**Kick-off: compact six-axis motion platform**

Research laboratories keep asking us for a small electric platform that moves a test item in all six directions. They use it to test sensors and pointing equipment. They run it themselves, with a technician and hand tools rather than a service contract. We expect to build 24 a year.

**Payload and motion**
- Payload: 250 kg, centred, in sessions of up to eight hours.
- Travel from mid-stroke, one direction at a time: heave ±45 mm; surge and sway ±35 mm; roll, pitch and yaw ±8°.
- Around mid-stroke: 250 mm/s and 0.6 g in heave, and 50°/s in rotation.
- If power fails, the payload must not sink to the bottom.

**Fitting the laboratory**
- Dry indoor air, 15 to 30 °C.
- Everything on the floor, fixings included, stays within a 1.45 m circle.
- The middle of the payload's mounting face is never more than 620 mm above the floor.
- The complete machine weighs less than 210 kg, because many laboratory floors are raised.
- Floor anchors are M8. After they are set, the machine must still be able to face any heading without new holes.
- Customers' fixtures bolt down with four M8 screws on 408 × 282 mm, centred.
- A 50.8 mm flat mirror in a bought kinematic mount rides beside the payload as an angle reference.
- The control rack is a separate project. It runs on 220 V and may stand 15 m away, so all its cables must unplug at the machine.
- A technician must be able to replace a failed drive as a closed unit.

**Cost and workshop**
- Parts and labour: at most €18,000 per machine, without the rack.
- We are a small gearmotor and machine builder. We cut gears but have no gear grinder, and there is no budget for permanent moulds or stamping tools.

## Design

**What the payload asks of six legs**

The moving top will weigh about 30 kg, so the legs carry (250 + 30) × 9.81 = 2.7 kN at rest. Roll of 8° moves a joint 294 mm from the middle by 294 × sin 8° = 41 mm, much the same as the heave. At 50°/s that joint moves at 0.26 m/s, again close to the heave speed. One size of leg drive therefore suits every direction.

**Cranks rather than cylinders**

Six electric cylinders are the obvious choice. With 100 mm of stroke and some 300 mm for motor, bearings and nut, each is about 400 mm long shut and 500 mm extended. They could just be fitted under 620 mm. But each needs a ball screw, and its motor and cable swing with the leg.

A fixed gearmotor with a short crank and a plain rod uses parts that our shop already knows, and no cable flexes. The cost target settles it: cranks.

**Two tiers of three**

Six gearmotors 327 mm long could lie in one star, noses outward. Their cowls are 130 mm across, so the star needs an inner radius of 65 / tan 30° = 113 mm. That puts the crank balls 113 + 327 + 75 = 515 mm from the middle. With top joints above them, 8° of roll would need 72 mm at each joint, more than a short crank gives.

I stack the drives in two tiers of three, each a pinwheel. The balls then lie 266 mm out, measured along the shafts. The tier plate stands on three 32 mm posts, 174 mm long. The price is two rod lengths: 376 mm between balls for the lower drives and 276 mm for the upper.

**Throw, rods and joints**

Over ±45 mm of heave, the distance from a lower shaft to its top ball changes from 332 to 419 mm. The throw must exceed half of that, 43.5 mm, with something left before the dead point. I choose 52 mm. It can't grow: the shaft is 70 mm above the base plate and the rod end's head has a radius of 16 mm, so 70 − 52 − 16 = 2 mm remains if a crank turns right round.

At mid-stroke, balance in height and yaw puts about 630 N in each long rod and 415 N in each short one: 3 × (0.92 × 630 + 0.80 × 415) = 2.7 kN. A lower crank then needs 630 × 0.052 = 33 N m. The worst place in the travel needs an estimated 43 N m.

The rods are 18 mm steel bar with M12 threads. At the drive's peak, with the crank square to its rod, 157 / 0.052 = 3.0 kN acts on 141 mm² round the thread: 21 MPa. Toward the ends of the heave a lower crank's lever shrinks, to about 18 mm at −50 mm. Full torque against a blocked top would give 8.7 kN there: 62 MPa in the rod, but the bought studs are made for 4 kN. The inverters' torque limit must still be made to fall toward those ends. The bought rod ends tilt 25°. Crank studs lean and the short rods' upper studs dip 15°, so that each stands about square to the middle of its rod's swing.

**One gearmotor, six times**

Heave of 250 mm/s needs 0.25 / 0.056 = 4.5 rad/s, or 43 rpm, at a lower crank. Servomotors with planetary heads would do it, but at a higher price. I use a 0.37 kW induction motor on an inverter and a potentiometer on each output shaft, which reads the crank itself.

Two helical stages give 106/13 × 60/14 = 34.9 to 1. A worm of that ratio at about 70 % efficiency would leave 51 N m, too close to 43.

| At the crank | Needed | Available |
|---|---|---|
| Continuous torque | 43 N m | 2.08 × 34.9 × 0.94 = 68 N m |
| Peak torque | see check | 2.3 × 68 = 157 N m |
| Speed | 43 rpm | 1850 / 34.9 = 53 rpm |
| Brake | 43 N m | 4 × 34.9 = 140 N m |

Both stages share a centre distance of 37.5 mm, so the output lies in line with the motor and the drive stays slim.

**An overhung crank and a 0.3 mm air gap**

The crank ball stands 75 mm in front of the nose with no outer bearing. Two taper roller bearings, back to back, act 36 mm apart. At peak the rod alone loads the front one with about 3.0 × (92 + 36) / 36 = 10.7 kN, or 14 kN at the studs' 4 kN, against a static rating near 32 kN. Both cups sit in one straight bore, so they can be bored in line.

The rotor has 0.3 mm of air gap. Turned 98 H7/h7 spigots on the gear cover and rear shield centre it; their largest play of 0.07 mm moves it 0.035 mm, and the 0.04 mm position tolerances on spigots and bores add 0.02 mm each: 0.075 mm in all. The stator swells its frame as it is shrunk in, so the frame's spigot bores are sized afterwards.

**A round plate that can face any way**

Bolting the base straight to the floor would fix its heading. Instead it is clamped to a round floor plate, 1150 mm across, which seven edge clamps hold. With these loose, the plate turns to any heading on the same anchors. In aluminium it weighs 28 kg; in steel it would add 53 kg and break the mass limit.

The top is an 8 mm steel frame under a 25 mm aluminium payload plate. Of the four fixture screws, one finds a thread in the frame. The other three take nuts, one of them in a notch in the frame's edge.

**Making 144 drives without permanent moulds**

- Gear case, cover and terminal box are sand cast in A356, with draft and machining stock.
- The motor frame is sawn from finned extrusion, which needs a die of its own. The rear shield is milled, the cowl spun and the fan sintered from nylon powder.
- Gears are hobbed here, case hardened, and sent out for flank grinding.
- Steel plates are cut by laser and tapped. Cranks and lugs are milled from bar.

Stators and cage rotors, brakes, potentiometers, bearings, seals, rod ends, connectors and the mirror with its mount are bought.

**Cables**

Each drive has one power and one feedback cable. The upper ones drop through bushes in the tier plate. All twelve run in two clipped bundles to twelve sockets on one bracket, where the rack's cables unplug. The rack's earth lead latches onto a 6 mm pin on the same bracket: under a nut it would need a spanner and couldn't unplug.

**Assembly and replacing a drive**

Each gearmotor is built, wired and filled with oil on the bench. Lower drives go on the base plate, then the tier plate, then the upper drives. Each side's two rods are screwed to their lug and cranks on the bench; the cranks then slide onto the shafts. The top frame and payload plate come last.

With the payload off and the top propped, a drive comes off closed, with its cables, once its crank, four foot screws, cable clips and two socket nuts are undone. The lower three also need the top and the upper tier off.

**Check against the brief**

| Target | Verdict |
|---|---|
| 250 kg | Met by calculation: 43 of 68 N m |
| Eight-hour sessions | To be tested: the fan turns with the rotor, so slow work cools poorly and leaves less than 68 N m; if the 150 °C protectors trip, the fans need their own motors |
| Travel | Met: heave ±50 mm, sideways ±40 mm, rotation ±10° |
| Speed around mid-stroke | Met by calculation: about 310 mm/s and 62°/s |
| 0.6 g heave | To be tested; even 0.75 g should take 4.5 of the motor's 4.8 N m |
| Power failure | Brakes hold 140 N m; stopping under load to be tested |
| Dry indoor air | Met: open cowls and rod ends suit it; 15 to 30 °C suits oil and seals, and the motors' heat at 30 °C belongs to the eight-hour test |
| 1.45 m circle | Met: 1.28 m over the clamps |
| 620 mm height | Met: 557 mm at the top of the stroke |
| 210 kg | Estimated at 170 to 190 kg, before the crank stops and scanners; to be weighed with them |
| M8 anchors, any heading | Met: seven M8 edge clamps grip the round plate at any angle |
| Fixture screws and mirror | Met: four M8 on 408 × 282 mm; 50.8 mm mirror in a bought mount |
| 220 V rack, unplugging | Met: twelve sockets and a latching earth pin on the bracket; the rack is separate |
| Drive replacement | To be tested, above all for the lower tier |
| €18,000 | Not costed; cranks, induction motors, potentiometers and six equal drives serve it. A priced parts list, with stops, scanners and the extrusion die, is due before release |

These weak spots stay open:
- Only the controller keeps the short rods off the neighbouring cowls. Its watchdog trips at 60 mm sideways, with about 3 mm left in the worst mix of movements; from about 70 mm they can touch, and the run-on after a trip can carry the top that far. The trip must come earlier by the measured run-on, or a buffer must stop the top first.
- At peak torque the gear flanks are close to their short-time limit: an estimated 2360 of 2400 MPa. Either the inverters' peak current comes down, as far as 0.6 g allows, or the gears become wider.

**Cranks that can turn right round**

There are no hard stops and no guards: a crank that trips at full speed runs on an estimated 15° to 30° and can turn right round, so people must stay clear. Before release, buffered stops must catch each crank just beyond its trip angles without loading the gears past their peak of 157 N m, to be tested at full speed. Safety laser scanners on the floor plate, which leave the mirror and the test item in view, must stop all drives before anyone can reach the machine; their range is to be set from the measured stopping time. Until then safe running is missed. Still to be worked out are the buffers' place clear of the rods, their stroke and force, and the scanners' number, places and fields; the model still lacks these stops and scanners.

design.py (build123d, millimetres) builds the pieces and their assembly, and ends with product, the parts list, where each made piece names the folder of its shop programs. Its other words: bodies: what moves as one, the first standing still; joins: how the copies of a body hold; joints: a tree, each at 0 in the pose drawn; loops: pins that close a linkage; couples: gears, screws, belts and cables; cables: drawn only; order: each copy with the way it comes from, and how far; show: about six seconds of the product at work; stands: false if it is held, hung or bolted down; mounted: what a wall, door or bench holds; carries: the load of its use; yearly: how many are made in a year; spec: the ratings, loads, sizes and flows of such a product; drives: what moves each axis; tools: tool points with their payload; tolerances: datums, sizes and fits that matter, by piece. Part 1 of 4:

FILE: design.py
"""Six-axis crank motion platform: six gearmotors in two tiers, six cranks and six rods under a triangular top frame."""

import math
from functools import cache

from build123d import *


# Floor plate, base plate and tier
FLOOR_D, PLATE_T = 1150, 10
EDGE_BREAK = 0.5  # the chamfer on the cut edges of the plates and the mirror bracket
BASE_L, BASE_W, BASE_TURN, BASE_SHIFT = 585, 590, 30, 28  # the plates' middle lies BASE_SHIFT along the base from the middle of the drives
BASE_Z = 2 * PLATE_T
POST_D, POST_L, POST_R = 32, 174, 298
TIER_Z = BASE_Z + POST_L + PLATE_T
TIER_SIDE, TIER_CLIP = 197, 293  # from the middle to a long edge and to a clipped corner
BUSH_AT, BUSH_HOLE, BUSH_BORE = (70, -50), 34, 30  # cable bushes in the tier plate, which a drive's sockets pass
SIDES = (210, 330, 90)  # where the shafts of each side's two drives point
CLAMP_D, CLAMP_T, CLAMP_GAP, HEEL_OUT = 50, 8, 5, 36
PACKING_L, PACKING_OUT = 20, 21
SEAT_WASHER = (8.4, 23, 4)
FLOOR_CLAMP_ANGLES = (210, 260, 300, 350, 30, 80, 120)
BASE_CLAMPS = ((180, -27), (180, 248), (270, -219), (270, 71), (270, 219), (0, -225), (0, -71), (90, 246), (90, -71), (0, 120))  # edge, place along it

# Linkage
NOSE_OUT, DRIVE_OFF, SHAFT_H = 191, 170, 70  # a gear case's nose from the middle, its shaft to the side and above its feet
THROW, BALL_OUT = 52, 75  # the crank's radius, with which a lower rod end passes over the base plate, and its ball in front of the nose
ROD_CENTRES, ROD_D, ROD_START, ROD_THREAD = (376, 276), 18, 38, 22
HEIGHT = 482  # from the base plate's underside to the top frame's face
SURGE, SWAY, HEAVE, TOP_YAW = 25, -10, 10, 10  # how far the top stands from mid-stroke, and the frame's turn under the payload plate
JOINT_R, JOINT_HALF, JOINT_DROP = 294, 24, 29  # upper balls: from the middle, from their pair's middle, below the frame's face
EYE_D, EYE_W, BALL_D, SHANK_L, BALL_TILT = 32, 12, 22.2, 54, 25
STUD_D, STUD_NECK, STUD_HEXAGON, STUD_SEAT, STUD_THREAD = 12, 10.2, 17, 22, 18
CRANK_STUD_LEAN, LUG_STUD_DIP = (5, 2), 15  # the cranks' studs and the short rods' upper studs stand square to the middle of their rod's swing
CRANK_TRAVEL, TRIP_BAND = ((-53, 86), (-105, -2)), 8  # how far the controller sends the lower and the upper cranks from the horizontal, and how far beyond that the watchdog trips
CRANK_RANGES = [(low - TRIP_BAND, high + TRIP_BAND) for low, high in CRANK_TRAVEL]
NUT_AF, NUT_H = 18, 6
CRANK_Z, CRANK_T, CRANK_W, CRANK_TAIL, CRANK_END_D, CRANK_BOSS_D = 12, 22, 36, 28, 30, 24
CRANK_SLIT, CRANK_SCREW_X = 2, -19

# Top frame and what it carries
TOP_T, TOP_WINDOW, TOP_NOTCH, TOP_NOTCH_CORNER = 8, 160, 20, 1
LUG_L, LUG_W, LUG_H, LUG_WEDGE = 45, 72, 34, (28, 5)  # the wedge under the short rod's stud: its width, and how far it stands out
LUG_FACE = JOINT_R - STUD_SEAT
LUG_SCREWS, LUG_THREAD = ((-13, 0), (-36, -10), (-36, 10)), 15
PAYLOAD_L, PAYLOAD_W, PAYLOAD_T, PAYLOAD_CORNER, PAYLOAD_MIDDLE = 725, 360, 25, 5, (85, 19)
PAYLOAD_PCD, PAYLOAD_SQUARE, PAYLOAD_BORE_D, PAYLOAD_SQUARE_BORE_D, PAYLOAD_BORE_DEPTH, PAYLOAD_THREAD = 216, 290, 15, 20, 8, 12
PAYLOAD_RING = range(0, 360, 30)
PAYLOAD_SCREWS = [angle for angle in PAYLOAD_RING if angle % 90 != 30]
PAYLOAD_HOLES = [(x, y) for x in (-204, 18, 204) for y in (-141, 141)]
PAYLOAD_BORED = [(0, 0), (219, 0)]
PAYLOAD_TAPPED = [(x, y) for x in (-46, 279, 402) for y in (-141, 141)] + [(108, -108), (108, 108)]
PAYLOAD_STUDS = [(x, y) for x in (303, 379) for y in (-91, -63)]
BRACKET_AT, BRACKET_W, BRACKET_D, BRACKET_H, BRACKET_STEP, BRACKET_POST = (257, -36), 95, 60, 157, 79, 19
BRACKET_SCREWS, BRACKET_THREAD = ((20, 30), (75, 30)), 18
MOUNT_SCREW_AT, MOUNT_SCREW_BORE = (36, 120), (8, 6)  # the mirror mount's screw, from the bracket's face and above its foot, and its counterbore
MOUNT_SIZE, MOUNT_LEG, MIRROR_D, MIRROR_T, MIRROR_AT = 73, 18, 50.8, 10, (36, 38)

# Gearmotor. Z runs along the shaft and is 0 at the nose, Y is up, X points to the terminal box.
DRAFT, INNER_DRAFT, STOCK, UNDER_STOCK, BLEND = 1.2, 2, 2, 4, 2
CASE_HALF, CASE_TOP = 68, 63
CASE_KNEE, CASE_SHOULDER = 20, (60, 43)
CASE_FRONT_Z, CASE_FLOOR_Z, JOINT_Z, COVER_BACK_Z = -50, -57, -100, -112
NOSE_D, RIB_W, RIB_Z, RIB_REACH, LEG_X = 81, 17, -16, 48, (37, 45)
FOOT_X, FOOT_T, FOOT_INNER, FOOT_ENDS, FOOT_HOLES_Z, FOOT_SPOT = 57, 9, 49, (-4, -134), (-18, -122), 17
FOOT_CAST = (12.5, 10.5)  # how high the front and rear feet are at their roots
COVER_SCREWS = ((28, 49), (-28, 49), (58, 14), (-58, -14), (60, -52), (-60, -52), (-7, -61))
COVER_SCREW_Z, COVER_SCREW_BORE = -89, 9.5
DOWELS, DOWEL_DEPTHS, DOWEL_HOLES = ((47, 38), (-22, -62)), (7, 6), (4.98, 5.03)  # in the case and in the cover
COVER_LOW, COVER_NOTCH = 69, (48, -58.5, 3)  # the cover clears the base plate and the rear feet: the notches' corner and its radius
GEAR_ROOM = ((6, -62), (22, -62), (42, -54), (54, -44), (60, -30), (61, -1), (50, 8), (50, 23), (36, 39), (22, 42), (17, 55), (0, 57), (-17, 55), (-22, 41), (-34, 41), (-43, 46),
             (-55, 39), (-61, 20), (-61, -1), (-50, -8), (-50, -20), (-61, -27), (-61, -37), (-42, -53), (1, -53))
WHEEL_POCKET = (69, -87.5, -102.5)  # milled round the first wheel, into case and cover, so that the joint keeps 5.5 of land
OIL_PLUGS, PLUG_PORT, PLUG_PROUD = ((55.5, -11.5), (13, -55.5)), 13, 1  # DIN 906 M10 x 1: filler at the oil's level, and drain
SCREW_PLUG_TAPER_D = 10  # thread's major diameter, midway along
SCREW_PLUG_TAPER_PITCH = 1  # thread pitch
SCREW_PLUG_TAPER_L = 8  # length
SCREW_PLUG_TAPER_S = 5  # hexagon socket across flats
SCREW_PLUG_TAPER_SOCKET = 4  # socket depth
PLUG_BOSS_D, PLUG_BOSS_Z = 20, -60  # inside the case, behind each plug
FLOOR_POCKETS, FLOOR_POCKET_Z = (66, 22), -54.5  # milled into the case's floor, round the output wheel and the counter pinion
POT_D, POT_DEPTH, POT_T, POT_COLLAR, POT_SCREWS, POT_THREAD, POT_NOTCH = 68, 5, 6, (38, 9), ((30.5, 0), (-30.5, 0)), 6, 8
POT_BORE, POT_SET_SCREW = 25, (5, 6)  # where the set screw sits in the collar, and its length
WEEP = (3, 1)  # a groove behind the potentiometer, which drains what the seal lets by: width and depth
NECK_D, FLANGE_D, FLANGE_Z, SPIGOT_D, SPIGOT_L, SPIGOT_WALL = 97, 112, -140, 98, 3, 4
SPIGOT_PLAY, SPIGOT_BAND, SPIGOT_RUNOUT = 0.03, 0.035, 0.04  # 98 H7/h7: the two spigots centre the rotor in its air gap and its pinion in the mesh
GUSSET_L, GUSSET_T = 14, 3
FRAME_Z, FRAME_BORE, FRAME_D, FIN_D, FIN_T = (-153, -255), 93, 104, 120, 2.6
FIN_ANGLES, BOSS_FINS, FIN_BOSS_D, FIN_BOSS_H, FIN_BLEND = (13, 22, 32, 45, 58, 68, 77), (122, 148, 212, 238), 10, 7, 1.5
FIN_HOLES_Z, FIN_THREAD, PAD_THREAD, LEAD_HOLE = (-181, -222), 7, 9, (7, 16)
LEAD_CHANNEL = (11, 51.5, 8)  # behind the stator, for the winding's leads: its angle, reach and width
TIE_R, TIE_L, TIE_CHANNEL, TIE_RIB, TIE_LUG, PAD_X, PAD_W = 55, 130, 6.4, 11, 13, 61, 38
TIE_BOLTS = ((TIE_R, 0), (0, TIE_R), (-TIE_R, 0), (0, -TIE_R))
SHIELD_BACK_Z, SHIELD_FLOOR_Z, SHIELD_D, SHIELD_BOSS, SHIELD_THREAD = -267, -260, 104, (44, -248.4), 9
COWL_D, COWL_T, COWL_Z, COWL_FACE_D, COWL_STEP, COWL_ROUND = 130, 1, (-256, -327), 94, 2, 14
COWL_SCREW_ANGLES, COWL_SCREW_Z = (45, 135, 205, 335), -262
GRID_PITCH, GRID_HOLE, GRID_CORNER, GRID_EYE, GRID_HUB = 9.3, 6.3, 1.5, 5, 16
GRID = [(i * GRID_PITCH, j * GRID_PITCH) for i in range(-4, 5) for j in range(-4, 5) if 1 < i * i + j * j <= 18]
BOX_Z, BOX_SIZE, BOX_H, BOX_WALL, BOX_NECK, BOX_NECK_H, BOX_FLOOR = -191, 92, 46, 5, (74, 68), 17, 8
BOX_RIM, BOX_CORNER, KNOCK_OUT = 12, 9, (12, 7, 1)  # the band that holds the lid's screws, the corners cut off below it, a ring on each side of the neck
BOX_LEDGE, BOX_WELL, BOX_LAND = BOX_NECK_H + BOX_WALL, (64, 30, 6), (61, 28, 3)  # the well's floor and the land that stands on the motor frame are bare metal
BOX_SCREWS, BOX_LEAD_HOLE, BOX_BRAKE_HOLE, BOX_EARTH = ((-24, 9), (24, -9)), (22, 9.5), (25, 24), (-12, -9)
STRIP_SIZE, STRIP_PITCH, STRIP_BODY, STRIP_Y, STRIP_THREAD = (31, 16.5, 13), 8, 6.4, 24, 7.5  # a terminal strip on each ledge
GLAND_X, GLAND_Y, GLAND_H, GLAND_L = 52, 18, 31, 15
LID_SCREWS, LID_THREAD = [(x, y) for x in (-39.5, 39.5) for y in (-39.5, 39.5)], 8.5
LID_FLANGE, LID_H, LID_PANEL, LID_HOLLOW, LID_CORNER, LID_BEVEL, GASKET_T, GASKET_GAP = 4, 9, 82, (72, 5), 11, 1.5, 1, 0.85
RATING_PLATE, RATING_PLATE_Z, BREATHER_Z, BREATHER_THREAD = (40, 60, 1), -212, -106, 8

# Inside the gearmotor
CENTRES, COUNTER_ANGLE = 37.5, -42
COUNTER = (CENTRES * math.cos(math.radians(COUNTER_ANGLE)), CENTRES * math.sin(math.radians(COUNTER_ANGLE)))
MODULE_1, PINION_1, WHEEL_1, MODULE_2, PINION_2, WHEEL_2, PROFILE_SHIFT = 0.6, 13, 106, 1, 14, 60, 0.35  # the pinions keep a tip land of 0.42 modules
HELIX_RELIEF = 0.04  # degrees on each pinion's helix: as the shafts bend, the flanks that hold the payload come to bear evenly
HELIX_1 = math.degrees(math.acos(MODULE_1 * (PINION_1 + WHEEL_1) / (2 * CENTRES)))
HELIX_2 = math.degrees(math.acos(MODULE_2 * (PINION_2 + WHEEL_2) / (2 * CENTRES)))
RATIO = WHEEL_1 / PINION_1 * WHEEL_2 / PINION_2
GEARS = {  # module, teeth, shift, helix, the two faces
    "motor pinion": (MODULE_1, PINION_1, PROFILE_SHIFT, HELIX_RELIEF - HELIX_1, -103, -88),
    "first wheel": (MODULE_1, WHEEL_1, -PROFILE_SHIFT, HELIX_1, -101, -89),
    "counter pinion": (MODULE_2, PINION_2, PROFILE_SHIFT, HELIX_RELIEF + HELIX_2, -89, -56),
    "output wheel": (MODULE_2, WHEEL_2, -PROFILE_SHIFT, -HELIX_2, -87, -57),
}
BACKLASH = {"motor pinion": 0.03, "first wheel": 0.07, "counter pinion": 0.03, "output wheel": 0.07}  # off each tooth's thickness
TIP_CUT = {"output wheel": 0.15}  # off the teeth's height, so that the countershaft's needle ring passes them on its way in
CROWNING, TIP_RELIEF, GEAR_GRADE = {"motor pinion": 0.002, "counter pinion": 0.012}, 0.005, 6  # of the ground flanks, to ISO 1328; the flanks are drawn without the first two
CASE_DEPTH = 0.18  # of the carburised teeth, in modules
BEARINGS = {"Cover": (12, 32, 10, 18.5, -112), "Motor": (15, 35, 11, 21.4, -127), "Shield": (15, 35, 11, 21.4, -264)}  # bore, outside, width, inner ring's outside, rear face
TAPER_BORE, TAPER_OD, TAPER_T, TAPER_CUP_L, TAPER_CORNER = 25, 47, 15, 11.5, 0.6  # ISO 355 32005: two stand back to back on the output shaft
TAPER_ROLLERS, TAPER_ROLLER_L, TAPER_ANGLE, TAPER_LEAN, TAPER_APEX, TAPER_REACH = 19, 10.2, 16, 14, 65.2, 74.4  # the cup's and the rollers' angles; from their apex to the cup's back and to a roller's middle
CUP_SPACER, CONE_SPACER, PRELOAD = (41, 46.8, 5.5), (25.2, 30), 0.02  # bore, outside, length; the cones' spacer is ground to measure, PRELOAD shorter than leaves no play
WHEEL_CONE_Z = -56  # the back of the rear cone, on which the output wheel bears
END_WASHER, END_RECESS, END_THREAD = (30, 6), (32, 6.5), 16  # across and deep: the washer that clamps wheel and cones, and its place in the wheel
NEEDLE_BEARING_BORE = 13  # inside the needles
NEEDLE_BEARING_OD = 19  # outside diameter, once pressed in
NEEDLE_BEARING_L = 12  # width
NEEDLE_BEARING_NEEDLE = 2  # needle diameter
NEEDLE_BEARING_N = 18  # needles
NEEDLE_BEARING_WALL = 1.0  # cup wall
NEEDLE_BEARING_Z = -54  # the rear face of this HK1312, on the countershaft
NEEDLE_RING_BORE, NEEDLE_RING_L = 10, 12.5  # the needles run on an inner ring: the teeth's case is too thin for them
NEEDLE_RING_Z = NEEDLE_BEARING_Z - (NEEDLE_RING_L - NEEDLE_BEARING_L) / 2
THRUST_DISC, THRUST_DISC_PLAY = (4, 16, 2, -41), 0.2  # before the countershaft's end: oil hole, outside, thickness, rear face
SHIM = (22, 32, 0.5)  # DIN 988, behind the countershaft's ball bearing; chosen at assembly for 0.05 to 0.15 of end play
OUTPUT_SEAL, INPUT_SEAL = (32, 52, 7, -12.5), (14, 26, 7, -112)  # shaft, bore, width, rear face
OUTPUT_LEAD, INPUT_LEAD, LEAD_ANGLE = 1.5, 1, 25  # DIN 3760: the cone before each seal's track starts so far under it
CIRCLIPS = {  # seat, groove, its width and rear edge, the ring's thickness and lugs
    "Bore": (TAPER_OD, 49.5, 1.85, WHEEL_CONE_Z + TAPER_T + CUP_SPACER[2], 1.75, 6.4), "Shield": (35, 37, 1.6, -253, 1.5, 5.4),
    "Rotor": (15, 14.3, 1.1, -265.1, 1, 3.6), "Fan": (14, 13.4, 1.1, -321.1, 1, 3.5),
}
FAN_CLIP_Z = CIRCLIPS["Fan"][3] + CIRCLIPS["Fan"][2]
WHEEL_CUP_Z, NOSE_CUP_Z = WHEEL_CONE_Z + TAPER_T, CIRCLIPS["Bore"][3] + CIRCLIPS["Bore"][4] + CUP_SPACER[2]  # the cups' backs: between them lie two spacers and the circlip
CONE_SPACER_L, END_WASHER_Z = NOSE_CUP_Z - WHEEL_CUP_Z - PRELOAD, GEARS["output wheel"][4] + END_RECESS[1]
STATOR_D, STATOR_BORE, STATOR_Z, AIR_GAP, ROTOR_BORE = 96, 55, (-157, -241), 0.3, 20
WINDING_D, WINDING_L = 83, 14
STATOR_SCREW = (BOSS_FINS[-1], -202, 12)  # the set screw that keeps the hot stator from turning: its angle, place and length
PROTECTOR_AT = (34, -6, STATOR_Z[1] - WINDING_L)
COVER_RIB_Z, COVER_RECESS_Z, COVER_HOLLOW_Z, COVER_BOSS_D, COVER_RIB = -103, -107.5, -122, 46, 4
COUNTER_BOSS, COUNTER_RELIEF, COVER_THROAT, SHIELD_THROAT = (42, 6), (22, 1), 23, 28  # the last three clear the bearings' inner rings and the shaft
BRAKE_D, BRAKE_L, BRAKE_FLANGE, BRAKE_DISC, BRAKE_PLATE, BRAKE_HUB, BRAKE_PCD = 87, 42.3, 6, 6, 5, (24, 18), 72
BRAKE_BORE, BRAKE_SLEEVE, BRAKE_TURN = 14, 8, 20  # its leads point BRAKE_TURN above the terminal box
BRAKE_SCREWS = [(BRAKE_PCD / 2 * math.cos(math.radians(a)), BRAKE_PCD / 2 * math.sin(math.radians(a))) for a in (60, 180, 300)]
BRAKE_GAP, WAVE_H = 0.1, 1.7  # the brake is drawn released, with a gap on each side of its disc
BRAKE_HUB_Z = SHIELD_BACK_Z - BRAKE_FLANGE - BRAKE_GAP
FAN_D, FAN_DISC_Z, FAN_BLADE_Z, FAN_BLADES, FAN_FLAT, FAN_PLAY = 108, -315, (-303, -322), 9, (6, -306), 0.3
PRESS, SEAT, ROTOR_PRESS, STATOR_PRESS = 0.02, 0.01, 0.03, 0.1  # how tight a wheel or pinion, a bearing's ring, the rotor and the stator sit
SLIP, END_PLAY = 0.02, 0.1  # under a hub that slides on, and along the countershaft
KEYS = {"crank": (6, 18, 20, 23), "output wheel": (6, 18, 22, -68), "first wheel": (4, 12, 12, -95.5), "brake": (5, 16, BRAKE_BORE, -283)}  # width, length, shaft, middle
KEY_DEPTHS = {4: (2.5, 1.8), 5: (3, 2.3), 6: (3.5, 2.8)}  # DIN 6885: in the shaft, in the hub
KEYWAY_CORNER, KEY_CHAMFER = 0.5, 0.3  # in the hardened wheels, and on the keys
# Shafts from the front: where they start, then each diameter and where it ends, and a seal track's lead-in. No bearing touches a track on its way on.
OUTPUT_SHAFT = (CRANK_Z + CRANK_T, ((KEYS["crank"][2] - SLIP, CRANK_Z), (POT_BORE - SLIP, -POT_DEPTH), (OUTPUT_SEAL[0], NOSE_CUP_Z + TAPER_T, OUTPUT_LEAD),
                                    (TAPER_BORE + SEAT, WHEEL_CONE_Z + 0.5), (KEYS["output wheel"][2] + SEAT, END_WASHER_Z + 0.5)))
COUNTERSHAFT = (THRUST_DISC[3] - END_PLAY, ((NEEDLE_RING_BORE + SEAT, NEEDLE_RING_Z), (12, GEARS["counter pinion"][5]), ("counter pinion", GEARS["counter pinion"][4]),
                                            (12 + SEAT, BEARINGS["Cover"][4])))
PINION_SHANK, PINION_BORE_DEPTH, PINION_PIN, PINION_SLOT = 7, 22, (2.5, 14, -121), (2.6, -119.5)  # the shank's slot takes a cross pin, which the motor's bearing covers
MOTOR_PINION = (GEARS["motor pinion"][5], (("motor pinion", GEARS["motor pinion"][4]), (PINION_SHANK + PRESS, -123.5)))
ROTOR_SHAFT = (GEARS["motor pinion"][4], ((INPUT_SEAL[0], INPUT_SEAL[3] - 2, INPUT_LEAD), (15 + SEAT, BEARINGS["Motor"][4]), (22, STATOR_Z[0]), (ROTOR_BORE + ROTOR_PRESS, STATOR_Z[1]),
                                          (19, -253), (15 + SEAT, BRAKE_HUB_Z), (BRAKE_BORE - SLIP, -324)))
OUTPUT_THREAD = 12
MOTOR_W, MOTOR_RPM, TOP_RPM, BREAKDOWN = 370, 1700, 1850, 2.3  # at 60 Hz; the inverter goes on to 65 Hz; the motor's most torque over its rated one
GEAR_EFFICIENCY, PAYLOAD_KG = 0.94, 250

# Wiring
POWER_D, FEEDBACK_D = 7, 4
CLIP_W, CLIP_T, CLIP_LINER, CLIP_BEND, CLIP_LEGS = 12, 0.8, 1.5, 1.5, 1.8
CLIPS = {"Power": (22, 16, 8.41, 301), "Feedback": (12, 13.5, 5.93, 289), "Sensor": (FEEDBACK_D, 11, 3.21, 268)}  # P-clips: the bundle, the screw from its middle, the lining's straight and arc
BUNDLES, SENSOR_CLIP_AT = {"Power": (205, 253), "Feedback": (205, 228)}, (150, 80)  # the bundles' clips, along and across the base, beside the way that cowl 3 comes off; a clip beside five of the gear cases
SOCKET_AT, SOCKET_PLATE = (318, 220), (148, 34, 92, 4)  # the bracket along and across the base; its width, foot, height, thickness
SOCKETS = {"Power": (20, 24, 24, 15, 34, POWER_D), "Feedback": (16, 20, 19, 6, 16, FEEDBACK_D)}  # M17 and M12: the thread in the panel, flange, nut, length before and behind the panel, cable
SOCKET_SPOTS = {"Power": ((-6, 58), (26, 58), (58, 58), (58, 26), (26, 26), (-6, 26)), "Feedback": ((-62, 50), (-62, 76), (-36, 76), (-36, 50), (-36, 24), (-62, 24))}  # one of each for a drive
SOCKET_FLAT, SOCKET_PLAY, SOCKET_NUT_H = 1, 0.4, 3  # a flat on the thread keeps a socket from turning
SOCKET_SCREWS, EARTH_AT, EARTH_SPOT = ((-22, -61), (-22, 61)), (225, 286), (26, 83)  # the earth studs on base and bracket
EARTH_PIN = (6, 22, 14, 10)  # for the rack's earth lead: its diameter, its length, its stud's length, its hexagon

PITCH = {2.5: 0.45, 3: 0.5, 4: 0.7, 5: 0.8, 6: 1, 8: 1.25, 10: 1.5, 12: 1.75, 16: 1.5}
TAP_DRILL = {2.5: 2.05, 3: 2.5, 4: 3.3, 5: 4.2, 6: 5, 8: 6.8, 10: 8.5, 12: 10.2, 16: 14.5}
CLEAR = {2.5: 2.7, 3: 3.4, 4: 4.5, 5: 5.5, 6: 6.6, 8: 9, 10: 11}
SUNK_HEAD = {3: 6.72, 8: 17.92, 10: 22.4}
LOW, HIGH = (Align.CENTER, Align.CENTER, Align.MIN), (Align.CENTER, Align.CENTER, Align.MAX)


def polar(radius, angle):
    return radius * math.cos(math.radians(angle)), radius * math.sin(math.radians(angle))


def turn(point, angle):
    """A point turned about Z."""
    c, s = polar(1, angle)
    return (c * point[0] - s * point[1], s * point[0] + c * point[1], *point[2:])


def facing(origin, way):
    """A place whose Z points along way."""
    return Location(Plane(origin, z_dir=way))


def turned(half_section):
    """A solid of revolution about Z from (radius, z) corners."""
    with BuildPart() as part:
        with BuildSketch(Plane.XZ):
            Polygon(*half_section, align=None)
        revolve(axis=Axis.Z)
    return part.part


def blind_hole(d, depth):
    """A drilled hole down from z = 0, with the drill's point."""
    return turned([(0, 0), (d / 2, 0), (d / 2, -depth), (0, -depth - 0.3 * d)])


def tapped_hole(d, depth):
    """A blind thread down from z = 0; the tap drill goes three pitches further."""
    core, drilled = TAP_DRILL[d] / 2, depth + 3 * PITCH[d]
    return turned([(0, 0), (d / 2, 0), (d / 2, -depth), (core, -depth), (core, -drilled), (0, -drilled - 0.6 * core)])


def sunk_hole(d, depth):
    """A clearance hole down from z = 0 with the countersink for ISO 10642."""
    head, hole = SUNK_HEAD[d] / 2, CLEAR[d] / 2
    return turned([(0, 0), (head, 0), (hole, hole - head), (hole, -depth), (0, -depth)])


def seat(d, depth, lead=0.5):
    """A bore down from z = 0 with a lead-in."""
    return turned([(0, 0), (d / 2 + lead, 0), (d / 2, -lead), (d / 2, -depth), (0, -depth)])


# Plates and clamps. The floor plate and the base plate have their origin in the middle of the drives, on their underside.

PLATE_MIDDLE = polar(BASE_SHIFT, BASE_TURN)
POSTS = [polar(POST_R, side + 60) for side in SIDES]
BUSHES = [turn(BUSH_AT, side) for side in SIDES]


def foot_holes(tier):
    return [turn((NOSE_OUT + z, (DRIVE_OFF, -DRIVE_OFF)[tier] + x), side) for side in SIDES for z in FOOT_HOLES_Z for x in (-FOOT_X, FOOT_X)]


def base_clamp(edge, along):
    """Where a clamp's screw stands beside the base plate, with X pointing away from the plate."""
    out = (BASE_W if edge % 180 else BASE_L) / 2 + CLAMP_GAP
    return Pos(*PLATE_MIDDLE) * Rot(0, 0, BASE_TURN + edge) * Pos(out, along)


def floor_clamp(angle):
    return Pos(*PLATE_MIDDLE) * Rot(0, 0, angle) * Pos(FLOOR_D / 2 + CLAMP_GAP, 0)


CLAMP_HOLES = [tuple(base_clamp(*clamp).position)[:2] for clamp in BASE_CLAMPS]
SOCKET_HOLES = [turn((SOCKET_AT[0] + x, SOCKET_AT[1] + y), BASE_TURN) for x, y in SOCKET_SCREWS]


def sensor_clip(k):
    """On its plate beside drive k, with its screw toward the gear case."""
    side, tier = divmod(k, 2)
    way = (1, -1)[tier]
    return Rot(0, 0, SIDES[side]) * Location((SENSOR_CLIP_AT[0], way * SENSOR_CLIP_AT[1], (BASE_Z, TIER_Z)[tier]), way * 90)


SENSOR_CLIPPED = (0, 2, 1, 3, 5)  # drive 5's potentiometer cable goes straight into the bundle
CLIP_PLACES = {name: [Rot(0, 0, BASE_TURN) * Location((*at, BASE_Z), angle)] for (name, at), angle in zip(BUNDLES.items(), (90, -90))} | {"Sensor": [sensor_clip(k) for k in SENSOR_CLIPPED]}
CLIP_SCREWS = [place * Pos(CLIPS[name][1], 0, CLIP_LEGS) for name, places in CLIP_PLACES.items() for place in places]
CLIP_HOLES = [[tuple(screw.position)[:2] for screw in CLIP_SCREWS if (screw.position.Z > TIER_Z) == tier] for tier in (0, 1)]
BASE_TAPPED = {8: foot_holes(0), 6: [*SOCKET_HOLES, turn(EARTH_AT, BASE_TURN)], 5: CLIP_HOLES[0]}
TIER_TAPPED = {8: foot_holes(1), 5: CLIP_HOLES[1]}


def face_edges(part, axis=Axis.Z):
    """The edges round both faces of a plate."""
    levels = part.edges().group_by(axis)
    return levels[0] + levels[-1]


def floor_outline():
    with BuildSketch() as outline:
        with Locations(PLATE_MIDDLE):
            Circle(FLOOR_D / 2)
    return outline.sketch


def make_floor_plate():
    with BuildPart() as plate:
        extrude(floor_outline(), PLATE_T)
        chamfer(face_edges(plate), EDGE_BREAK)
        with Locations(*CLAMP_HOLES):
            Hole(8 / 2)
    return plate.part


def base_outline():
    with BuildSketch() as outline:
        with Locations(PLATE_MIDDLE):
            RectangleRounded(BASE_L, BASE_W, 2, rotation=BASE_TURN)
    return outline.sketch


def make_base_plate():
    with BuildPart() as plate:
        extrude(base_outline(), PLATE_T)
        chamfer(face_edges(plate), EDGE_BREAK)
        for d, places in BASE_TAPPED.items():
            with Locations(*places):
                Hole(d / 2)
        with Locations(*[facing((*post, 0), (0, 0, -1)) for post in POSTS]):
            add(sunk_hole(10, PLATE_T), mode=Mode.SUBTRACT)
    return plate.part


def tier_outline():
    slope = math.sqrt(3)
    corners = [(TIER_SIDE, TIER_CLIP), (slope * TIER_CLIP - 2 * TIER_SIDE, TIER_CLIP)]
    with BuildSketch() as outline:
        Polygon(*[turn(corner, side) for side in SIDES for corner in corners], align=None)
        fillet(outline.vertices(), 3)
        with Locations(*BUSHES):
            Circle(BUSH_HOLE / 2, mode=Mode.SUBTRACT)
    return outline.sketch


def make_tier_plate():
    with BuildPart() as plate:
        extrude(tier_outline(), PLATE_T)
        chamfer(face_edges(plate), EDGE_BREAK)
        for d, places in TIER_TAPPED.items():
            with Locations(*places):
                Hole(d / 2)
        with Locations(*[(*post, PLATE_T) for post in POSTS]):
            add(sunk_hole(10, PLATE_T), mode=Mode.SUBTRACT)
    return plate.part


def tapped_bar(d, length, screw):
    """A round bar on z = 0 with a thread in each end."""
    with BuildPart() as bar:
        Cylinder(d / 2, length, align=LOW)
        chamfer(bar.edges().filter_by(GeomType.CIRCLE), 0.8)
        with Locations((0, 0, length), facing((0, 0, 0), (0, 0, -1))):
            add(tapped_hole(screw, ROD_THREAD), mode=Mode.SUBTRACT)
    return bar.part


def make_post():
    return tapped_bar(POST_D, POST_L, 10)


def thick_washer(height):
    with BuildPart() as washer:
        Cylinder(CLAMP_D / 2, height, align=LOW)
        chamfer(washer.edges().filter_by(GeomType.CIRCLE).sort_by(Axis.Z)[-1], 1.5)
        Cylinder(CLEAR[8] / 2, height, align=LOW, mode=Mode.SUBTRACT)
    return washer.part


def make_clamp_washer():
    return thick_washer(CLAMP_T)


def make_heel_washer():
    return thick_washer(PLATE_T)


def make_packing():
    with BuildPart() as packing:
        Box(PACKING_L, PLATE_T, PLATE_T)
    return packing.part


def on_bracket(y, z):
    """A place on the socket bracket's outer face."""
    return Plane((0, y, z), (0, 1, 0), (1, 0, 0))


def socket_section(name, play=0):
    """A socket's thread with its flat."""
    d = SOCKETS[name][0] + play
    with BuildSketch() as section:
        Circle(d / 2)
        split(bisect_by=Plane.YZ.offset(d / 2 - SOCKET_FLAT), keep=Keep.BOTTOM)
    return section.sketch


def make_socket_bracket():
    """The upright's outer face lies on x = 0, the foot points to -X."""
    width, foot, height, t = SOCKET_PLATE
    with BuildPart() as bracket:
        with BuildSketch(Plane.XZ) as section:
            Polygon((-foot, 0), (0, 0), (0, height), (-t, height), (-t, t), (-foot, t), align=None)
            fillet(section.vertices().sort_by_distance((0, 0, 0))[0], 2 * t)
            fillet(section.vertices().sort_by_distance((-t, t, 0))[0], t)
        extrude(amount=width / 2, both=True)
        with Locations(*SOCKET_SCREWS):
            Cylinder(CLEAR[6] / 2, 3 * t, mode=Mode.SUBTRACT)
        for name, spots in SOCKET_SPOTS.items():
            with BuildSketch(*[on_bracket(*spot) for spot in spots]):
                add(socket_section(name, SOCKET_PLAY))
            extrude(amount=-t, mode=Mode.SUBTRACT)
        with Locations(on_bracket(*EARTH_SPOT)):
            Cylinder(6 / 2, t, align=HIGH, mode=Mode.SUBTRACT)
    return bracket.part


# Linkage and top


def hub_keyway(key, corner=0):
    """The slot for a key in its hub, on the +X side."""
    width, _, shaft, _ = KEYS[key]
    with BuildSketch() as slot:
        Rectangle(shaft / 2 + KEY_DEPTHS[width][1], width, align=(Align.MIN, Align.CENTER))
        if corner:
            fillet(slot.vertices().group_by(Axis.X)[-1], corner)
    return slot.sketch


def crank_outline():
    with BuildSketch() as outline:
        with BuildLine():
            Polyline((THROW, CRANK_END_D / 2), (CRANK_W / 2, CRANK_W / 2), (-CRANK_TAIL, CRANK_W / 2), (-CRANK_TAIL, -CRANK_W / 2), (CRANK_W / 2, -CRANK_W / 2), (THROW, -CRANK_END_D / 2))
            ThreePointArc((THROW, -CRANK_END_D / 2), (THROW + CRANK_END_D / 2, 0), (THROW, CRANK_END_D / 2))
        make_face()
        chamfer(outline.vertices().group_by(Axis.X)[0], 2)
    return outline.sketch


CRANK_BALL = Pos(THROW, 0, BALL_OUT - CRANK_Z) * Rot(*CRANK_STUD_LEAN, 0)
CRANK_SEAT, CRANK_BOSS_H = CRANK_BALL * Pos(0, 0, -STUD_SEAT), BALL_OUT - CRANK_Z - STUD_SEAT + 1.5  # the stud's seat, and the boss before that is milled


def make_crank():
    """Keyed, and drawn shut on the shaft by a screw across the slit in its tail. Its rear face lies on z = 0."""
    with BuildPart() as crank:
        extrude(crank_outline(), CRANK_T)
        with Locations((THROW, 0)):
            Cylinder(CRANK_BOSS_D / 2, CRANK_BOSS_H, align=LOW)
        split(bisect_by=Plane(CRANK_SEAT), keep=Keep.BOTTOM)
        with Locations(facing((0, 0, 0), (0, 0, -1))):
            add(seat(KEYS["crank"][2], CRANK_T), mode=Mode.SUBTRACT)
        extrude(hub_keyway("crank"), CRANK_T, mode=Mode.SUBTRACT)
        with Locations(CRANK_SEAT):
            add(tapped_hole(STUD_D, STUD_THREAD + 3), mode=Mode.SUBTRACT)
        Box(CRANK_TAIL, CRANK_SLIT, CRANK_T, align=(Align.MAX, Align.CENTER, Align.MIN), mode=Mode.SUBTRACT)
        with Locations(facing((CRANK_SCREW_X, 0, CRANK_T / 2), (0, 1, 0))):
            Cylinder(CLEAR[8] / 2, CRANK_W / 2, align=LOW, mode=Mode.SUBTRACT)
            Cylinder(8 / 2, CRANK_W / 2, align=HIGH, mode=Mode.SUBTRACT)
    return crank.part


ROD_L = [centres - 2 * ROD_START for centres in ROD_CENTRES]


def make_long_rod():
    return tapped_bar(ROD_D, ROD_L[0], STUD_D)


def make_short_rod():
    return tapped_bar(ROD_D, ROD_L[1], STUD_D)


TOP_LUG_HOLES = [turn((LUG_FACE + x, y), side) for side in SIDES for x, y in LUG_SCREWS]
PAYLOAD_CIRCLE = [polar(PAYLOAD_PCD / 2, angle) for angle in PAYLOAD_RING]
PAYLOAD_CORNERS = [(x * PAYLOAD_SQUARE / 2, y * PAYLOAD_SQUARE / 2) for x in (-1, 1) for y in (-1, 1)]
TOP_UNDER = [turn(at, -TOP_YAW) for at in PAYLOAD_CIRCLE + PAYLOAD_CORNERS + PAYLOAD_HOLES + PAYLOAD_BORED[1:]]  # where the payload plate's through holes lie over the frame


def past_top_edge(at):
    """How far a point lies outside the top frame's nearest long edge."""
    return max(turn(at, -side - 60)[0] for side in SIDES) - turn((LUG_FACE, LUG_W / 2), -60)[0]


TOP_TAPPED = [at for at in TOP_UNDER if past_top_edge(at) <= -TOP_NOTCH / 2]
TOP_NOTCHES = [at for at in TOP_UNDER if abs(past_top_edge(at)) < TOP_NOTCH / 2]


def top_outline():
    with BuildSketch() as outline:
        Polygon(*[turn((LUG_FACE, y), side) for side in SIDES for y in (-LUG_W / 2, LUG_W / 2)], align=None)
        fillet(outline.vertices(), 3)
        with Locations(*TOP_NOTCHES):
            Circle(TOP_NOTCH / 2, mode=Mode.SUBTRACT)
        fillet([corner for corner in outline.vertices() if min(math.dist((corner.X, corner.Y), at) for at in TOP_NOTCHES) < TOP_NOTCH], TOP_NOTCH_CORNER)
        Circle(TOP_WINDOW / 2, mode=Mode.SUBTRACT)
    return outline.sketch


def make_top_frame():
    """Under each through hole of the payload plate it is tapped, or notched for a nut. Its upper face lies on z = 0."""
    with BuildPart() as frame:
        extrude(top_outline(), -TOP_T)
        chamfer(face_edges(frame), EDGE_BREAK)
        with Locations(*TOP_TAPPED):
            Hole(8 / 2)
        with Locations(*TOP_LUG_HOLES):
            add(sunk_hole(8, TOP_T), mode=Mode.SUBTRACT)
    return frame.part


LUG_BALLS = [Pos(STUD_SEAT, y, TOP_T - JOINT_DROP) * Rot(0, dip, 0) * Location(Plane.YZ) for y, dip in ((JOINT_HALF, 0), (-JOINT_HALF, LUG_STUD_DIP))]  # of the long and the short rod
LUG_SEATS = [ball * Pos(0, 0, -STUD_SEAT) for ball in LUG_BALLS]


def lug_outline():
    with BuildSketch() as outline:
        with Locations((-LUG_L, 0)):
            Rectangle(LUG_L + LUG_WEDGE[1], LUG_W, align=(Align.MIN, Align.CENTER))
        chamfer(outline.vertices().group_by(Axis.X)[0], 2)
    return outline.sketch


def make_joint_lug():
    """The long rod's seat lies on x = 0, the top on z = 0. Both seats are bare steel."""
    step = LUG_WEDGE[0] - LUG_W / 2
    with BuildPart() as lug:
        extrude(lug_outline(), -LUG_H)
        with Locations((0, step, 0)):
            Box(LUG_L, LUG_W, LUG_H, align=(Align.MIN, Align.MIN, Align.MAX), mode=Mode.SUBTRACT)
        with Locations(LUG_SEATS[1] * Pos(step + JOINT_HALF, 0)):
            Box(LUG_W, 2 * LUG_H, LUG_L, align=(Align.MAX, Align.CENTER, Align.MIN), mode=Mode.SUBTRACT)
        with Locations(*LUG_SCREWS):
            add(tapped_hole(8, LUG_THREAD), mode=Mode.SUBTRACT)
        with Locations(*LUG_SEATS):
            add(tapped_hole(STUD_D, STUD_THREAD + 3), mode=Mode.SUBTRACT)
    return lug.part


PAYLOAD_BORES = {PAYLOAD_BORE_D: PAYLOAD_CIRCLE + PAYLOAD_BORED, PAYLOAD_SQUARE_BORE_D: PAYLOAD_CORNERS}
BRACKET_HOLES = [(BRACKET_AT[0] + x, BRACKET_AT[1] + y) for x, y in BRACKET_SCREWS]


def payload_outline():
    with BuildSketch() as outline:
        with Locations(PAYLOAD_MIDDLE):
            RectangleRounded(PAYLOAD_L, PAYLOAD_W, PAYLOAD_CORNER)
    return outline.sketch


def make_payload_plate():
    """The middle of its hole circle is the origin, on the underside."""
    with BuildPart() as plate:
        extrude(payload_outline(), PAYLOAD_T)
        with Locations(*PAYLOAD_HOLES):
            Hole(CLEAR[8] / 2)
        for d, places in PAYLOAD_BORES.items():
            with Locations(*[(*at, PAYLOAD_T) for at in places]):
                CounterBoreHole(CLEAR[8] / 2, d / 2, PAYLOAD_BORE_DEPTH, PAYLOAD_T)
        chamfer(face_edges(plate), EDGE_BREAK)
        with Locations(*BRACKET_HOLES):
            Hole(CLEAR[8] / 2)
        with Locations(*[(*at, PAYLOAD_T) for at in PAYLOAD_TAPPED + PAYLOAD_STUDS]):
            add(tapped_hole(5, PAYLOAD_THREAD), mode=Mode.SUBTRACT)
            Cone(5 / 2, 5 / 2 + EDGE_BREAK, EDGE_BREAK, align=HIGH, mode=Mode.SUBTRACT)
    return plate.part


def bracket_outline():
    with BuildSketch(Plane.XZ) as outline:
        Polygon((0, 0), (BRACKET_W, 0), (BRACKET_W, BRACKET_STEP), (BRACKET_POST, BRACKET_STEP), (BRACKET_POST, BRACKET_H), (0, BRACKET_H), align=None)
        chamfer(outline.vertices().sort_by_distance((BRACKET_POST, BRACKET_STEP, 0))[1:], EDGE_BREAK)
    return outline.sketch


def make_mirror_bracket():
    """The front left corner of its foot is the origin."""
    with BuildPart() as bracket:
        extrude(bracket_outline(), -BRACKET_D)
        chamfer(face_edges(bracket, Axis.Y), EDGE_BREAK)
        with Locations(*[facing((*at, 0), (0, 0, -1)) for at in BRACKET_SCREWS]):
            add(tapped_hole(8, BRACKET_THREAD), mode=Mode.SUBTRACT)
        with Locations(facing((0, *MOUNT_SCREW_AT), (-1, 0, 0))):
            CounterBoreHole(CLEAR[4] / 2, MOUNT_SCREW_BORE[0] / 2, MOUNT_SCREW_BORE[1], BRACKET_POST)
    return bracket.part


# Gearmotor housings


def edges_at(part, z):
    """The edges that lie level at a height."""
    return part.edges().filter_by(Plane.XY).filter_by_position(Axis.Z, z - 0.01, z + 0.01)


def clip_groove(name):
    """What a circlip's groove takes from its shaft or bore."""
    d, groove, width, rear, *_ = CIRCLIPS[name]
    open_to = d / 2 + math.copysign(1, d - groove)
    return turned([(groove / 2, rear), (open_to, rear), (open_to, rear + width), (groove / 2, rear + width)])


def case_outline(bottom):
    x, y = CASE_SHOULDER
    with BuildSketch() as outline:
        with BuildLine():
            Polyline((-x, y), (-CASE_HALF, CASE_KNEE), (-CASE_HALF, -bottom), (CASE_HALF, -bottom), (CASE_HALF, CASE_KNEE), (x, y))
            ThreePointArc((x, y), (0, CASE_TOP), (-x, y))
        make_face()
        fillet(outline.vertices().filter_by_position(Axis.Y, 0, CASE_TOP), 14)
    return outline.sketch


@cache
def gear_room():
    """The opening of the case at the joint, with bosses for the screws and dowels."""
    with BuildSketch() as room:
        Polygon(*GEAR_ROOM, align=None)
        fillet(room.vertices(), 4.5)
    return room.sketch


@cache
def gear_case_hollow():
    """The gear room and the rough bore of the nose, as the core leaves them."""
    rear, front, step = TAPER_OD / 2 - STOCK, OUTPUT_SEAL[1] / 2 - STOCK, OUTPUT_SEAL[3] + STOCK
    with BuildPart() as hollow:
        extrude(Plane.XY.offset(CASE_FLOOR_Z) * offset(gear_room(), -1, mode=Mode.PRIVATE), JOINT_Z - STOCK - CASE_FLOOR_Z, taper=-DRAFT)
        fillet(hollow.edges().group_by(Axis.Z)[-1], 3)
        with Locations(*[(*at, PLUG_BOSS_Z) for at in OIL_PLUGS]):
            Cone(PLUG_BOSS_D / 2, PLUG_BOSS_D / 2 + 1, CASE_FLOOR_Z - PLUG_BOSS_Z, align=LOW, mode=Mode.SUBTRACT)
        add(turned([(0, CASE_FLOOR_Z - 1), (rear, CASE_FLOOR_Z - 1), (rear, step), (front, step + STOCK), (front, STOCK), (0, STOCK)]))
    return hollow.part


@cache
def gear_case_form():
    """The casting's outside, parted at the joint, with stock on the joint, the nose and under the feet."""
    parting, under = JOINT_Z - STOCK, SHAFT_H + UNDER_STOCK
    with BuildPart() as casting:
        extrude(Plane.XY.offset(parting) * case_outline(under), CASE_FRONT_Z - parting, taper=DRAFT)
        fillet([edge for edge in casting.edges().group_by(Axis.Z)[-1] if edge.center().Y > -SHAFT_H], 2)
        for inner, top, end in zip((LEG_X[0] - 2, FOOT_INNER - 2.5), FOOT_CAST, FOOT_ENDS):
            with BuildSketch(Plane.XY.offset(parting)):  # a pair of feet
                with Locations(*[(side * (inner + CASE_HALF) / 2, -under) for side in (-1, 1)]):
                    Rectangle(CASE_HALF - inner, under - SHAFT_H + top, align=(Align.CENTER, Align.MIN))
            extrude(amount=end - parting, taper=DRAFT)
        with BuildSketch(Plane.XY.offset(CASE_FRONT_Z)) as ribs:
            Circle(NOSE_D / 2 - 3)
            Rectangle(2 * RIB_REACH + 1, RIB_W)
            Rectangle(RIB_W, 2 * RIB_REACH + 2)
            Rectangle(sum(LEG_X), 27, align=(Align.CENTER, Align.MAX))
            with Locations((-sum(LEG_X) / 2, 0), (sum(LEG_X) / 2, 0)):
                Rectangle(LEG_X[1] - LEG_X[0], SHAFT_H - 5, align=(Align.CENTER, Align.MAX))
            fillet(ribs.vertices().filter_by_position(Axis.Y, -RIB_W, CASE_TOP).filter_by(lambda corner: math.hypot(corner.X, corner.Y) > NOSE_D / 2), 1.5)
        extrude(amount=RIB_Z - CASE_FRONT_Z, taper=DRAFT)
        with BuildSketch(Plane.XY.offset(CASE_FRONT_Z)):  # the web between the legs, over the countershaft
            Polygon((-LEG_X[0] - 2, 0), (-LEG_X[0] - 2, -40), (-12, -46), (LEG_X[0] + 2, -46), (LEG_X[0] + 2, 0), align=None)
        extrude(amount=RIB_Z - 6 - CASE_FRONT_Z, taper=DRAFT)
        with BuildSketch(Plane.XY.offset(CASE_FRONT_Z)):
            Circle(NOSE_D / 2)
        extrude(amount=STOCK - CASE_FRONT_Z, taper=DRAFT)
        roots = [edge for edge in edges_at(casting, CASE_FRONT_Z) if edge.center().Y > -NOSE_D / 2 and math.hypot(edge.center().X, edge.center().Y) < FOOT_X]
        fillet(roots + list(casting.edges().filter_by(GeomType.PARABOLA).filter_by_position(Axis.Y, 0, CASE_TOP)), BLEND)
    return casting.part


def rear_feet():
    with BuildSketch() as feet:
        with Locations(*[(side * (FOOT_INNER + 11), -SHAFT_H) for side in (-1, 1)]):
            Rectangle(22, FOOT_CAST[1], align=(Align.CENTER, Align.MIN))
    return feet.sketch

def make_gear_case():
    """One straight bore carries both cups of the output shaft."""
    (_, seal, _, seal_z), (_, disc, disc_t, disc_z) = OUTPUT_SEAL, THRUST_DISC
    with BuildPart() as case:
        add(gear_case_form())
        add(gear_case_hollow(), mode=Mode.SUBTRACT)
        split(bisect_by=Plane.XZ.offset(SHAFT_H), keep=Keep.BOTTOM)
        split(bisect_by=Plane.XY, keep=Keep.BOTTOM)
        with BuildSketch(Plane.XY.offset(JOINT_Z)):  # the joint is milled round the rear feet
            Rectangle(3 * CASE_HALF, 3 * CASE_HALF)
            add(rear_feet(), mode=Mode.SUBTRACT)
        extrude(amount=FOOT_ENDS[1] - JOINT_Z, mode=Mode.SUBTRACT)
        with Locations(*[facing((x, FOOT_T - SHAFT_H, z), (0, 1, 0)) for x in (-FOOT_X, FOOT_X) for z in FOOT_HOLES_Z]):
            Cylinder(FOOT_SPOT / 2, 4, align=LOW, mode=Mode.SUBTRACT)
            Cylinder(CLEAR[8] / 2, FOOT_T, align=HIGH, mode=Mode.SUBTRACT)
        add(seat(POT_D, POT_DEPTH), mode=Mode.SUBTRACT)
        with Locations((0, 0, -POT_DEPTH)):
            add(seat(seal, -POT_DEPTH - seal_z), mode=Mode.SUBTRACT)
        for d, at in zip(FLOOR_POCKETS, ((0, 0), COUNTER)):
            with Locations((*at, FLOOR_POCKET_Z)):
                Cylinder(d / 2, FLOOR_POCKET_Z - PLUG_BOSS_Z, align=HIGH, mode=Mode.SUBTRACT)
        with Locations((0, 0, seal_z), facing((0, 0, FLOOR_POCKET_Z), (0, 0, -1))):
            add(seat(TAPER_OD - PRESS, seal_z - FLOOR_POCKET_Z - 1), mode=Mode.SUBTRACT)
        add(clip_groove("Bore"), mode=Mode.SUBTRACT)
        with Locations((0, -POT_D / 2, 0)):  # the potentiometer's cable leaves here
            Box(POT_NOTCH, 16, POT_DEPTH, align=HIGH, mode=Mode.SUBTRACT)
            Box(WEEP[0], POT_D - seal + WEEP[0], POT_DEPTH + WEEP[1], align=HIGH, mode=Mode.SUBTRACT)
        with Locations(*[(*at, -POT_DEPTH) for at in POT_SCREWS]):
            add(tapped_hole(3, POT_THREAD), mode=Mode.SUBTRACT)
        with Locations(facing((*COUNTER, FLOOR_POCKET_Z), (0, 0, -1))):
            add(seat(NEEDLE_BEARING_OD - PRESS, NEEDLE_BEARING_Z + NEEDLE_BEARING_L - FLOOR_POCKET_Z), mode=Mode.SUBTRACT)
            Cylinder((disc + THRUST_DISC_PLAY) / 2, disc_z + disc_t - FLOOR_POCKET_Z, align=HIGH, mode=Mode.SUBTRACT)
        with Locations((*COUNTER, JOINT_Z)):
            Cylinder(WHEEL_POCKET[0] / 2, WHEEL_POCKET[1] - JOINT_Z, align=LOW, mode=Mode.SUBTRACT)
        with Locations(*[(*at, CASE_FRONT_Z) for at in OIL_PLUGS]):
            add(seat(SCREW_PLUG_TAPER_D, PLUG_PORT), mode=Mode.SUBTRACT)
        with Locations(*[(*at, COVER_SCREW_Z) for at in COVER_SCREWS]):
            Cylinder(COVER_SCREW_BORE / 2, CASE_FRONT_Z - COVER_SCREW_Z, align=LOW, mode=Mode.SUBTRACT)
            Cylinder(CLEAR[5] / 2, COVER_SCREW_Z - JOINT_Z, align=HIGH, mode=Mode.SUBTRACT)
        with Locations(*[facing((*at, JOINT_Z), (0, 0, -1)) for at in DOWELS]):
            add(blind_hole(DOWEL_HOLES[0], DOWEL_DEPTHS[0]), mode=Mode.SUBTRACT)
    return case.part


def lugged_ring(d, places, width):
    """A disc with round-ended lugs that reach out to places."""
    with BuildSketch() as outline:
        Circle(d / 2)
        for x, y in places:
            with Locations((x / 2, y / 2)):
                SlotCenterToCenter(math.hypot(x, y), width, rotation=math.degrees(math.atan2(y, x)))
    return outline.sketch


def cover_notches(stock=0):
    x, y, corner = COVER_NOTCH
    with BuildSketch() as notches:
        with Locations(*[(side * (x + stock + 20), y - stock - 20) for side in (-1, 1)]):
            RectangleRounded(40, 40, corner)
    return notches.sketch


@cache
def gear_cover_casting():
    """As cast, parted at the back of its plate; a core forms the neck. Ribs run out from both bearing bosses."""
    top, back = JOINT_Z + STOCK, FRAME_Z[0] - SPIGOT_L - STOCK
    with BuildSketch() as plate:
        add(case_outline(COVER_LOW + STOCK))
        add(cover_notches(STOCK), mode=Mode.SUBTRACT)
    with BuildSketch(Plane.XY.offset(COVER_RECESS_Z)) as ribs:
        with Locations((0, 0), COUNTER):
            Circle(COVER_BOSS_D / 2 - 3)
        for middle, angles in (((0, 0), (18, 65, 115, 153, 194, 228)), (COUNTER, (-45, -115))):
            for angle in angles:
                with Locations(Location(middle, angle)):
                    Rectangle(SHAFT_H + 20, COVER_RIB, align=(Align.MIN, Align.CENTER))
        fillet([corner for corner in ribs.vertices() if min(math.dist((corner.X, corner.Y), middle) for middle in ((0, 0), COUNTER)) < COVER_BOSS_D / 2], BLEND)
        add(offset(gear_room(), 1, mode=Mode.PRIVATE), mode=Mode.INTERSECT)
    with BuildPart() as casting:
        extrude(Plane.XY.offset(COVER_BACK_Z) * plate.sketch, top - COVER_BACK_Z, taper=DRAFT)
        with Locations((0, 0, COVER_BACK_Z)):
            Cylinder(NECK_D / 2, COVER_BACK_Z - FLANGE_Z, align=HIGH)
        with Locations((*COUNTER, COVER_BACK_Z)):
            Cone(COUNTER_BOSS[0] / 2 - 2, COUNTER_BOSS[0] / 2, COUNTER_BOSS[1], align=HIGH)
        with BuildSketch(Plane((0, 0, FLANGE_Z), (1, 0, 0), (0, 0, -1))) as flange:
            add(lugged_ring(FLANGE_D, TIE_BOLTS, TIE_LUG))
            fillet([corner for corner in flange.vertices() if abs(math.hypot(corner.X, corner.Y) - FLANGE_D / 2) < 0.01], 3)
        extrude(amount=FLANGE_Z - back + STOCK, taper=DRAFT)
        split(bisect_by=Plane.XY.offset(back), keep=Keep.TOP)
        fillet(edges_at(casting, FLANGE_Z).sort_by(SortBy.LENGTH)[-1], BLEND)
        for angle in range(0, 360, 90):  # a gusset on each side of a tie bolt's lug
            with BuildSketch(*[Plane.XZ.rotated((0, 0, angle)).offset(side * (TIE_LUG - GUSSET_T - 1) / 2) for side in (-1, 1)]):
                Polygon((NECK_D / 2 - 1, FLANGE_Z), (TIE_R, FLANGE_Z), (NECK_D / 2 - 1, FLANGE_Z + GUSSET_L), align=None)
            extrude(amount=GUSSET_T / 2, both=True)
        boss, wall, face = COVER_BOSS_D / 2, SPIGOT_D / 2 - SPIGOT_WALL, BEARINGS["Motor"][4] - STOCK
        with BuildPart(mode=Mode.SUBTRACT) as hollow:
            add(turned([(0, back), (wall, back), (wall - 1.5, COVER_HOLLOW_Z), (boss + 1, COVER_HOLLOW_Z), (boss, face), (0, face)]))
            fillet(hollow.edges().group_by(Axis.Z)[-1], 4)
        extrude(Plane.XY.offset(top) * gear_room(), COVER_RECESS_Z - top, taper=INNER_DRAFT, mode=Mode.SUBTRACT)
        extrude(ribs.sketch, COVER_RIB_Z - COVER_RECESS_Z, taper=INNER_DRAFT)
    return casting.part


def make_gear_cover():
    """Closes the gear case, on sealant, and carries the motor's seal and its front bearing, which floats on a wave washer."""
    rear, motor, seal = BEARINGS["Cover"], BEARINGS["Motor"], INPUT_SEAL
    with BuildPart() as cover:
        add(gear_cover_casting())
        split(bisect_by=Plane.XY.offset(JOINT_Z), keep=Keep.BOTTOM)
        split(bisect_by=Plane.XY.offset(FRAME_Z[0] - SPIGOT_L), keep=Keep.TOP)
        split(bisect_by=Plane.XZ.offset(COVER_LOW), keep=Keep.BOTTOM)
        extrude(Plane.XY.offset(JOINT_Z) * cover_notches(), COVER_BACK_Z - JOINT_Z, mode=Mode.SUBTRACT)
        with Locations((*COUNTER, JOINT_Z)):
            Cylinder(WHEEL_POCKET[0] / 2, JOINT_Z - WHEEL_POCKET[2], align=HIGH, mode=Mode.SUBTRACT)
        with BuildSketch(Plane.XY.offset(FRAME_Z[0])):
            Circle(CASE_HALF + 10)
            Circle((SPIGOT_D - SPIGOT_PLAY) / 2, mode=Mode.SUBTRACT)
        extrude(amount=-SPIGOT_L, mode=Mode.SUBTRACT)
        with Locations((*COUNTER, COVER_RIB_Z)):
            add(seat(rear[1], COVER_RIB_Z - rear[4] + SHIM[2]), mode=Mode.SUBTRACT)
            Cylinder(COUNTER_RELIEF[0] / 2, COVER_RIB_Z - rear[4] + SHIM[2] + COUNTER_RELIEF[1], align=HIGH, mode=Mode.SUBTRACT)
        with Locations((0, 0, COVER_RIB_Z)):
            add(seat(seal[1], COVER_RIB_Z - seal[3]), mode=Mode.SUBTRACT)
            Cylinder(COVER_THROAT / 2, COVER_RIB_Z - motor[4], align=HIGH, mode=Mode.SUBTRACT)
        with Locations(facing((0, 0, motor[4] - STOCK), (0, 0, -1))):
            add(seat(motor[1], STOCK + motor[2] + WAVE_H), mode=Mode.SUBTRACT)
        with Locations(*[(*at, JOINT_Z) for at in COVER_SCREWS]):
            Cylinder(5 / 2, JOINT_Z - COVER_BACK_Z, align=HIGH, mode=Mode.SUBTRACT)
        with Locations(*[(*at, JOINT_Z) for at in DOWELS]):
            add(blind_hole(DOWEL_HOLES[1], DOWEL_DEPTHS[1]), mode=Mode.SUBTRACT)
        with Locations(*[(*at, FLANGE_Z) for at in TIE_BOLTS]):
            Cylinder(5 / 2, FLANGE_Z - FRAME_Z[0], align=HIGH, mode=Mode.SUBTRACT)
        with Locations(facing((0, CASE_TOP, BREATHER_Z), (0, 1, 0))):
            add(tapped_hole(5, BREATHER_THREAD), mode=Mode.SUBTRACT)
    return cover.part


def frame_section():
    """The extrusion: fins, three ribs and the terminal box's pad, with four channels for the tie bolts and one for the leads."""
    with BuildSketch() as section:
        Circle(FRAME_D / 2)
        for angle in [quarter + fin for quarter in range(0, 360, 90) for fin in FIN_ANGLES]:
            if FIN_ANGLES[1] < angle < 360 - FIN_ANGLES[1]:
                with Locations(Location((0, 0), angle)):
                    Rectangle(FIN_D / 2, FIN_BOSS_D if angle in BOSS_FINS else FIN_T, align=(Align.MIN, Align.CENTER))
        for angle in (90, 180, 270):
            with Locations(Location((0, 0), angle)):
                Rectangle(PAD_X, TIE_RIB, align=(Align.MIN, Align.CENTER))
        Rectangle(PAD_X, PAD_W, align=(Align.MIN, Align.CENTER))
        fillet(section.vertices(), 1)
        Circle(FRAME_BORE / 2, mode=Mode.SUBTRACT)
        with Locations(Location((0, 0), LEAD_CHANNEL[0])):
            RectangleRounded(*LEAD_CHANNEL[1:], 1, align=(Align.MIN, Align.CENTER), mode=Mode.SUBTRACT)
        with Locations(*TIE_BOLTS):
            Circle(TIE_CHANNEL / 2, mode=Mode.SUBTRACT)
    return section.sketch


PAD_PLACE = Location(Plane((PAD_X, 0, BOX_Z), (0, 0, -1), (1, 0, 0)))  # the terminal box's X points to the cowl
FIN_HOLES = [facing((*polar(FIN_D / 2, angle), z), (*polar(1, angle), 0)) for angle in BOSS_FINS for z in FIN_HOLES_Z]
STATOR_HOLE, STATOR_HOLE_L = facing((*polar(FIN_D / 2, STATOR_SCREW[0]), STATOR_SCREW[1]), (*polar(1, STATOR_SCREW[0]), 0)), (FIN_D - STATOR_D) / 2


def bossed_fin(angle):
    """What stands of a wide fin, seen from its tip with X along the motor: a thin fin with a round boss at each hole."""
    front, rear = FRAME_Z
    holes = [*FIN_HOLES_Z, STATOR_SCREW[1]] if angle == STATOR_SCREW[0] else FIN_HOLES_Z
    with BuildSketch() as fin:
        with Locations(((front + rear) / 2, 0)):
            Rectangle(front - rear + FIN_BOSS_D, FIN_T)
        with Locations(*[(z, 0) for z in holes]):
            Circle(FIN_BOSS_D / 2 - 0.1)
        fillet([corner for corner in fin.vertices() if rear < corner.X < front and abs(abs(corner.Y) - FIN_T / 2) < 0.01], FIN_BLEND)
    return fin.sketch
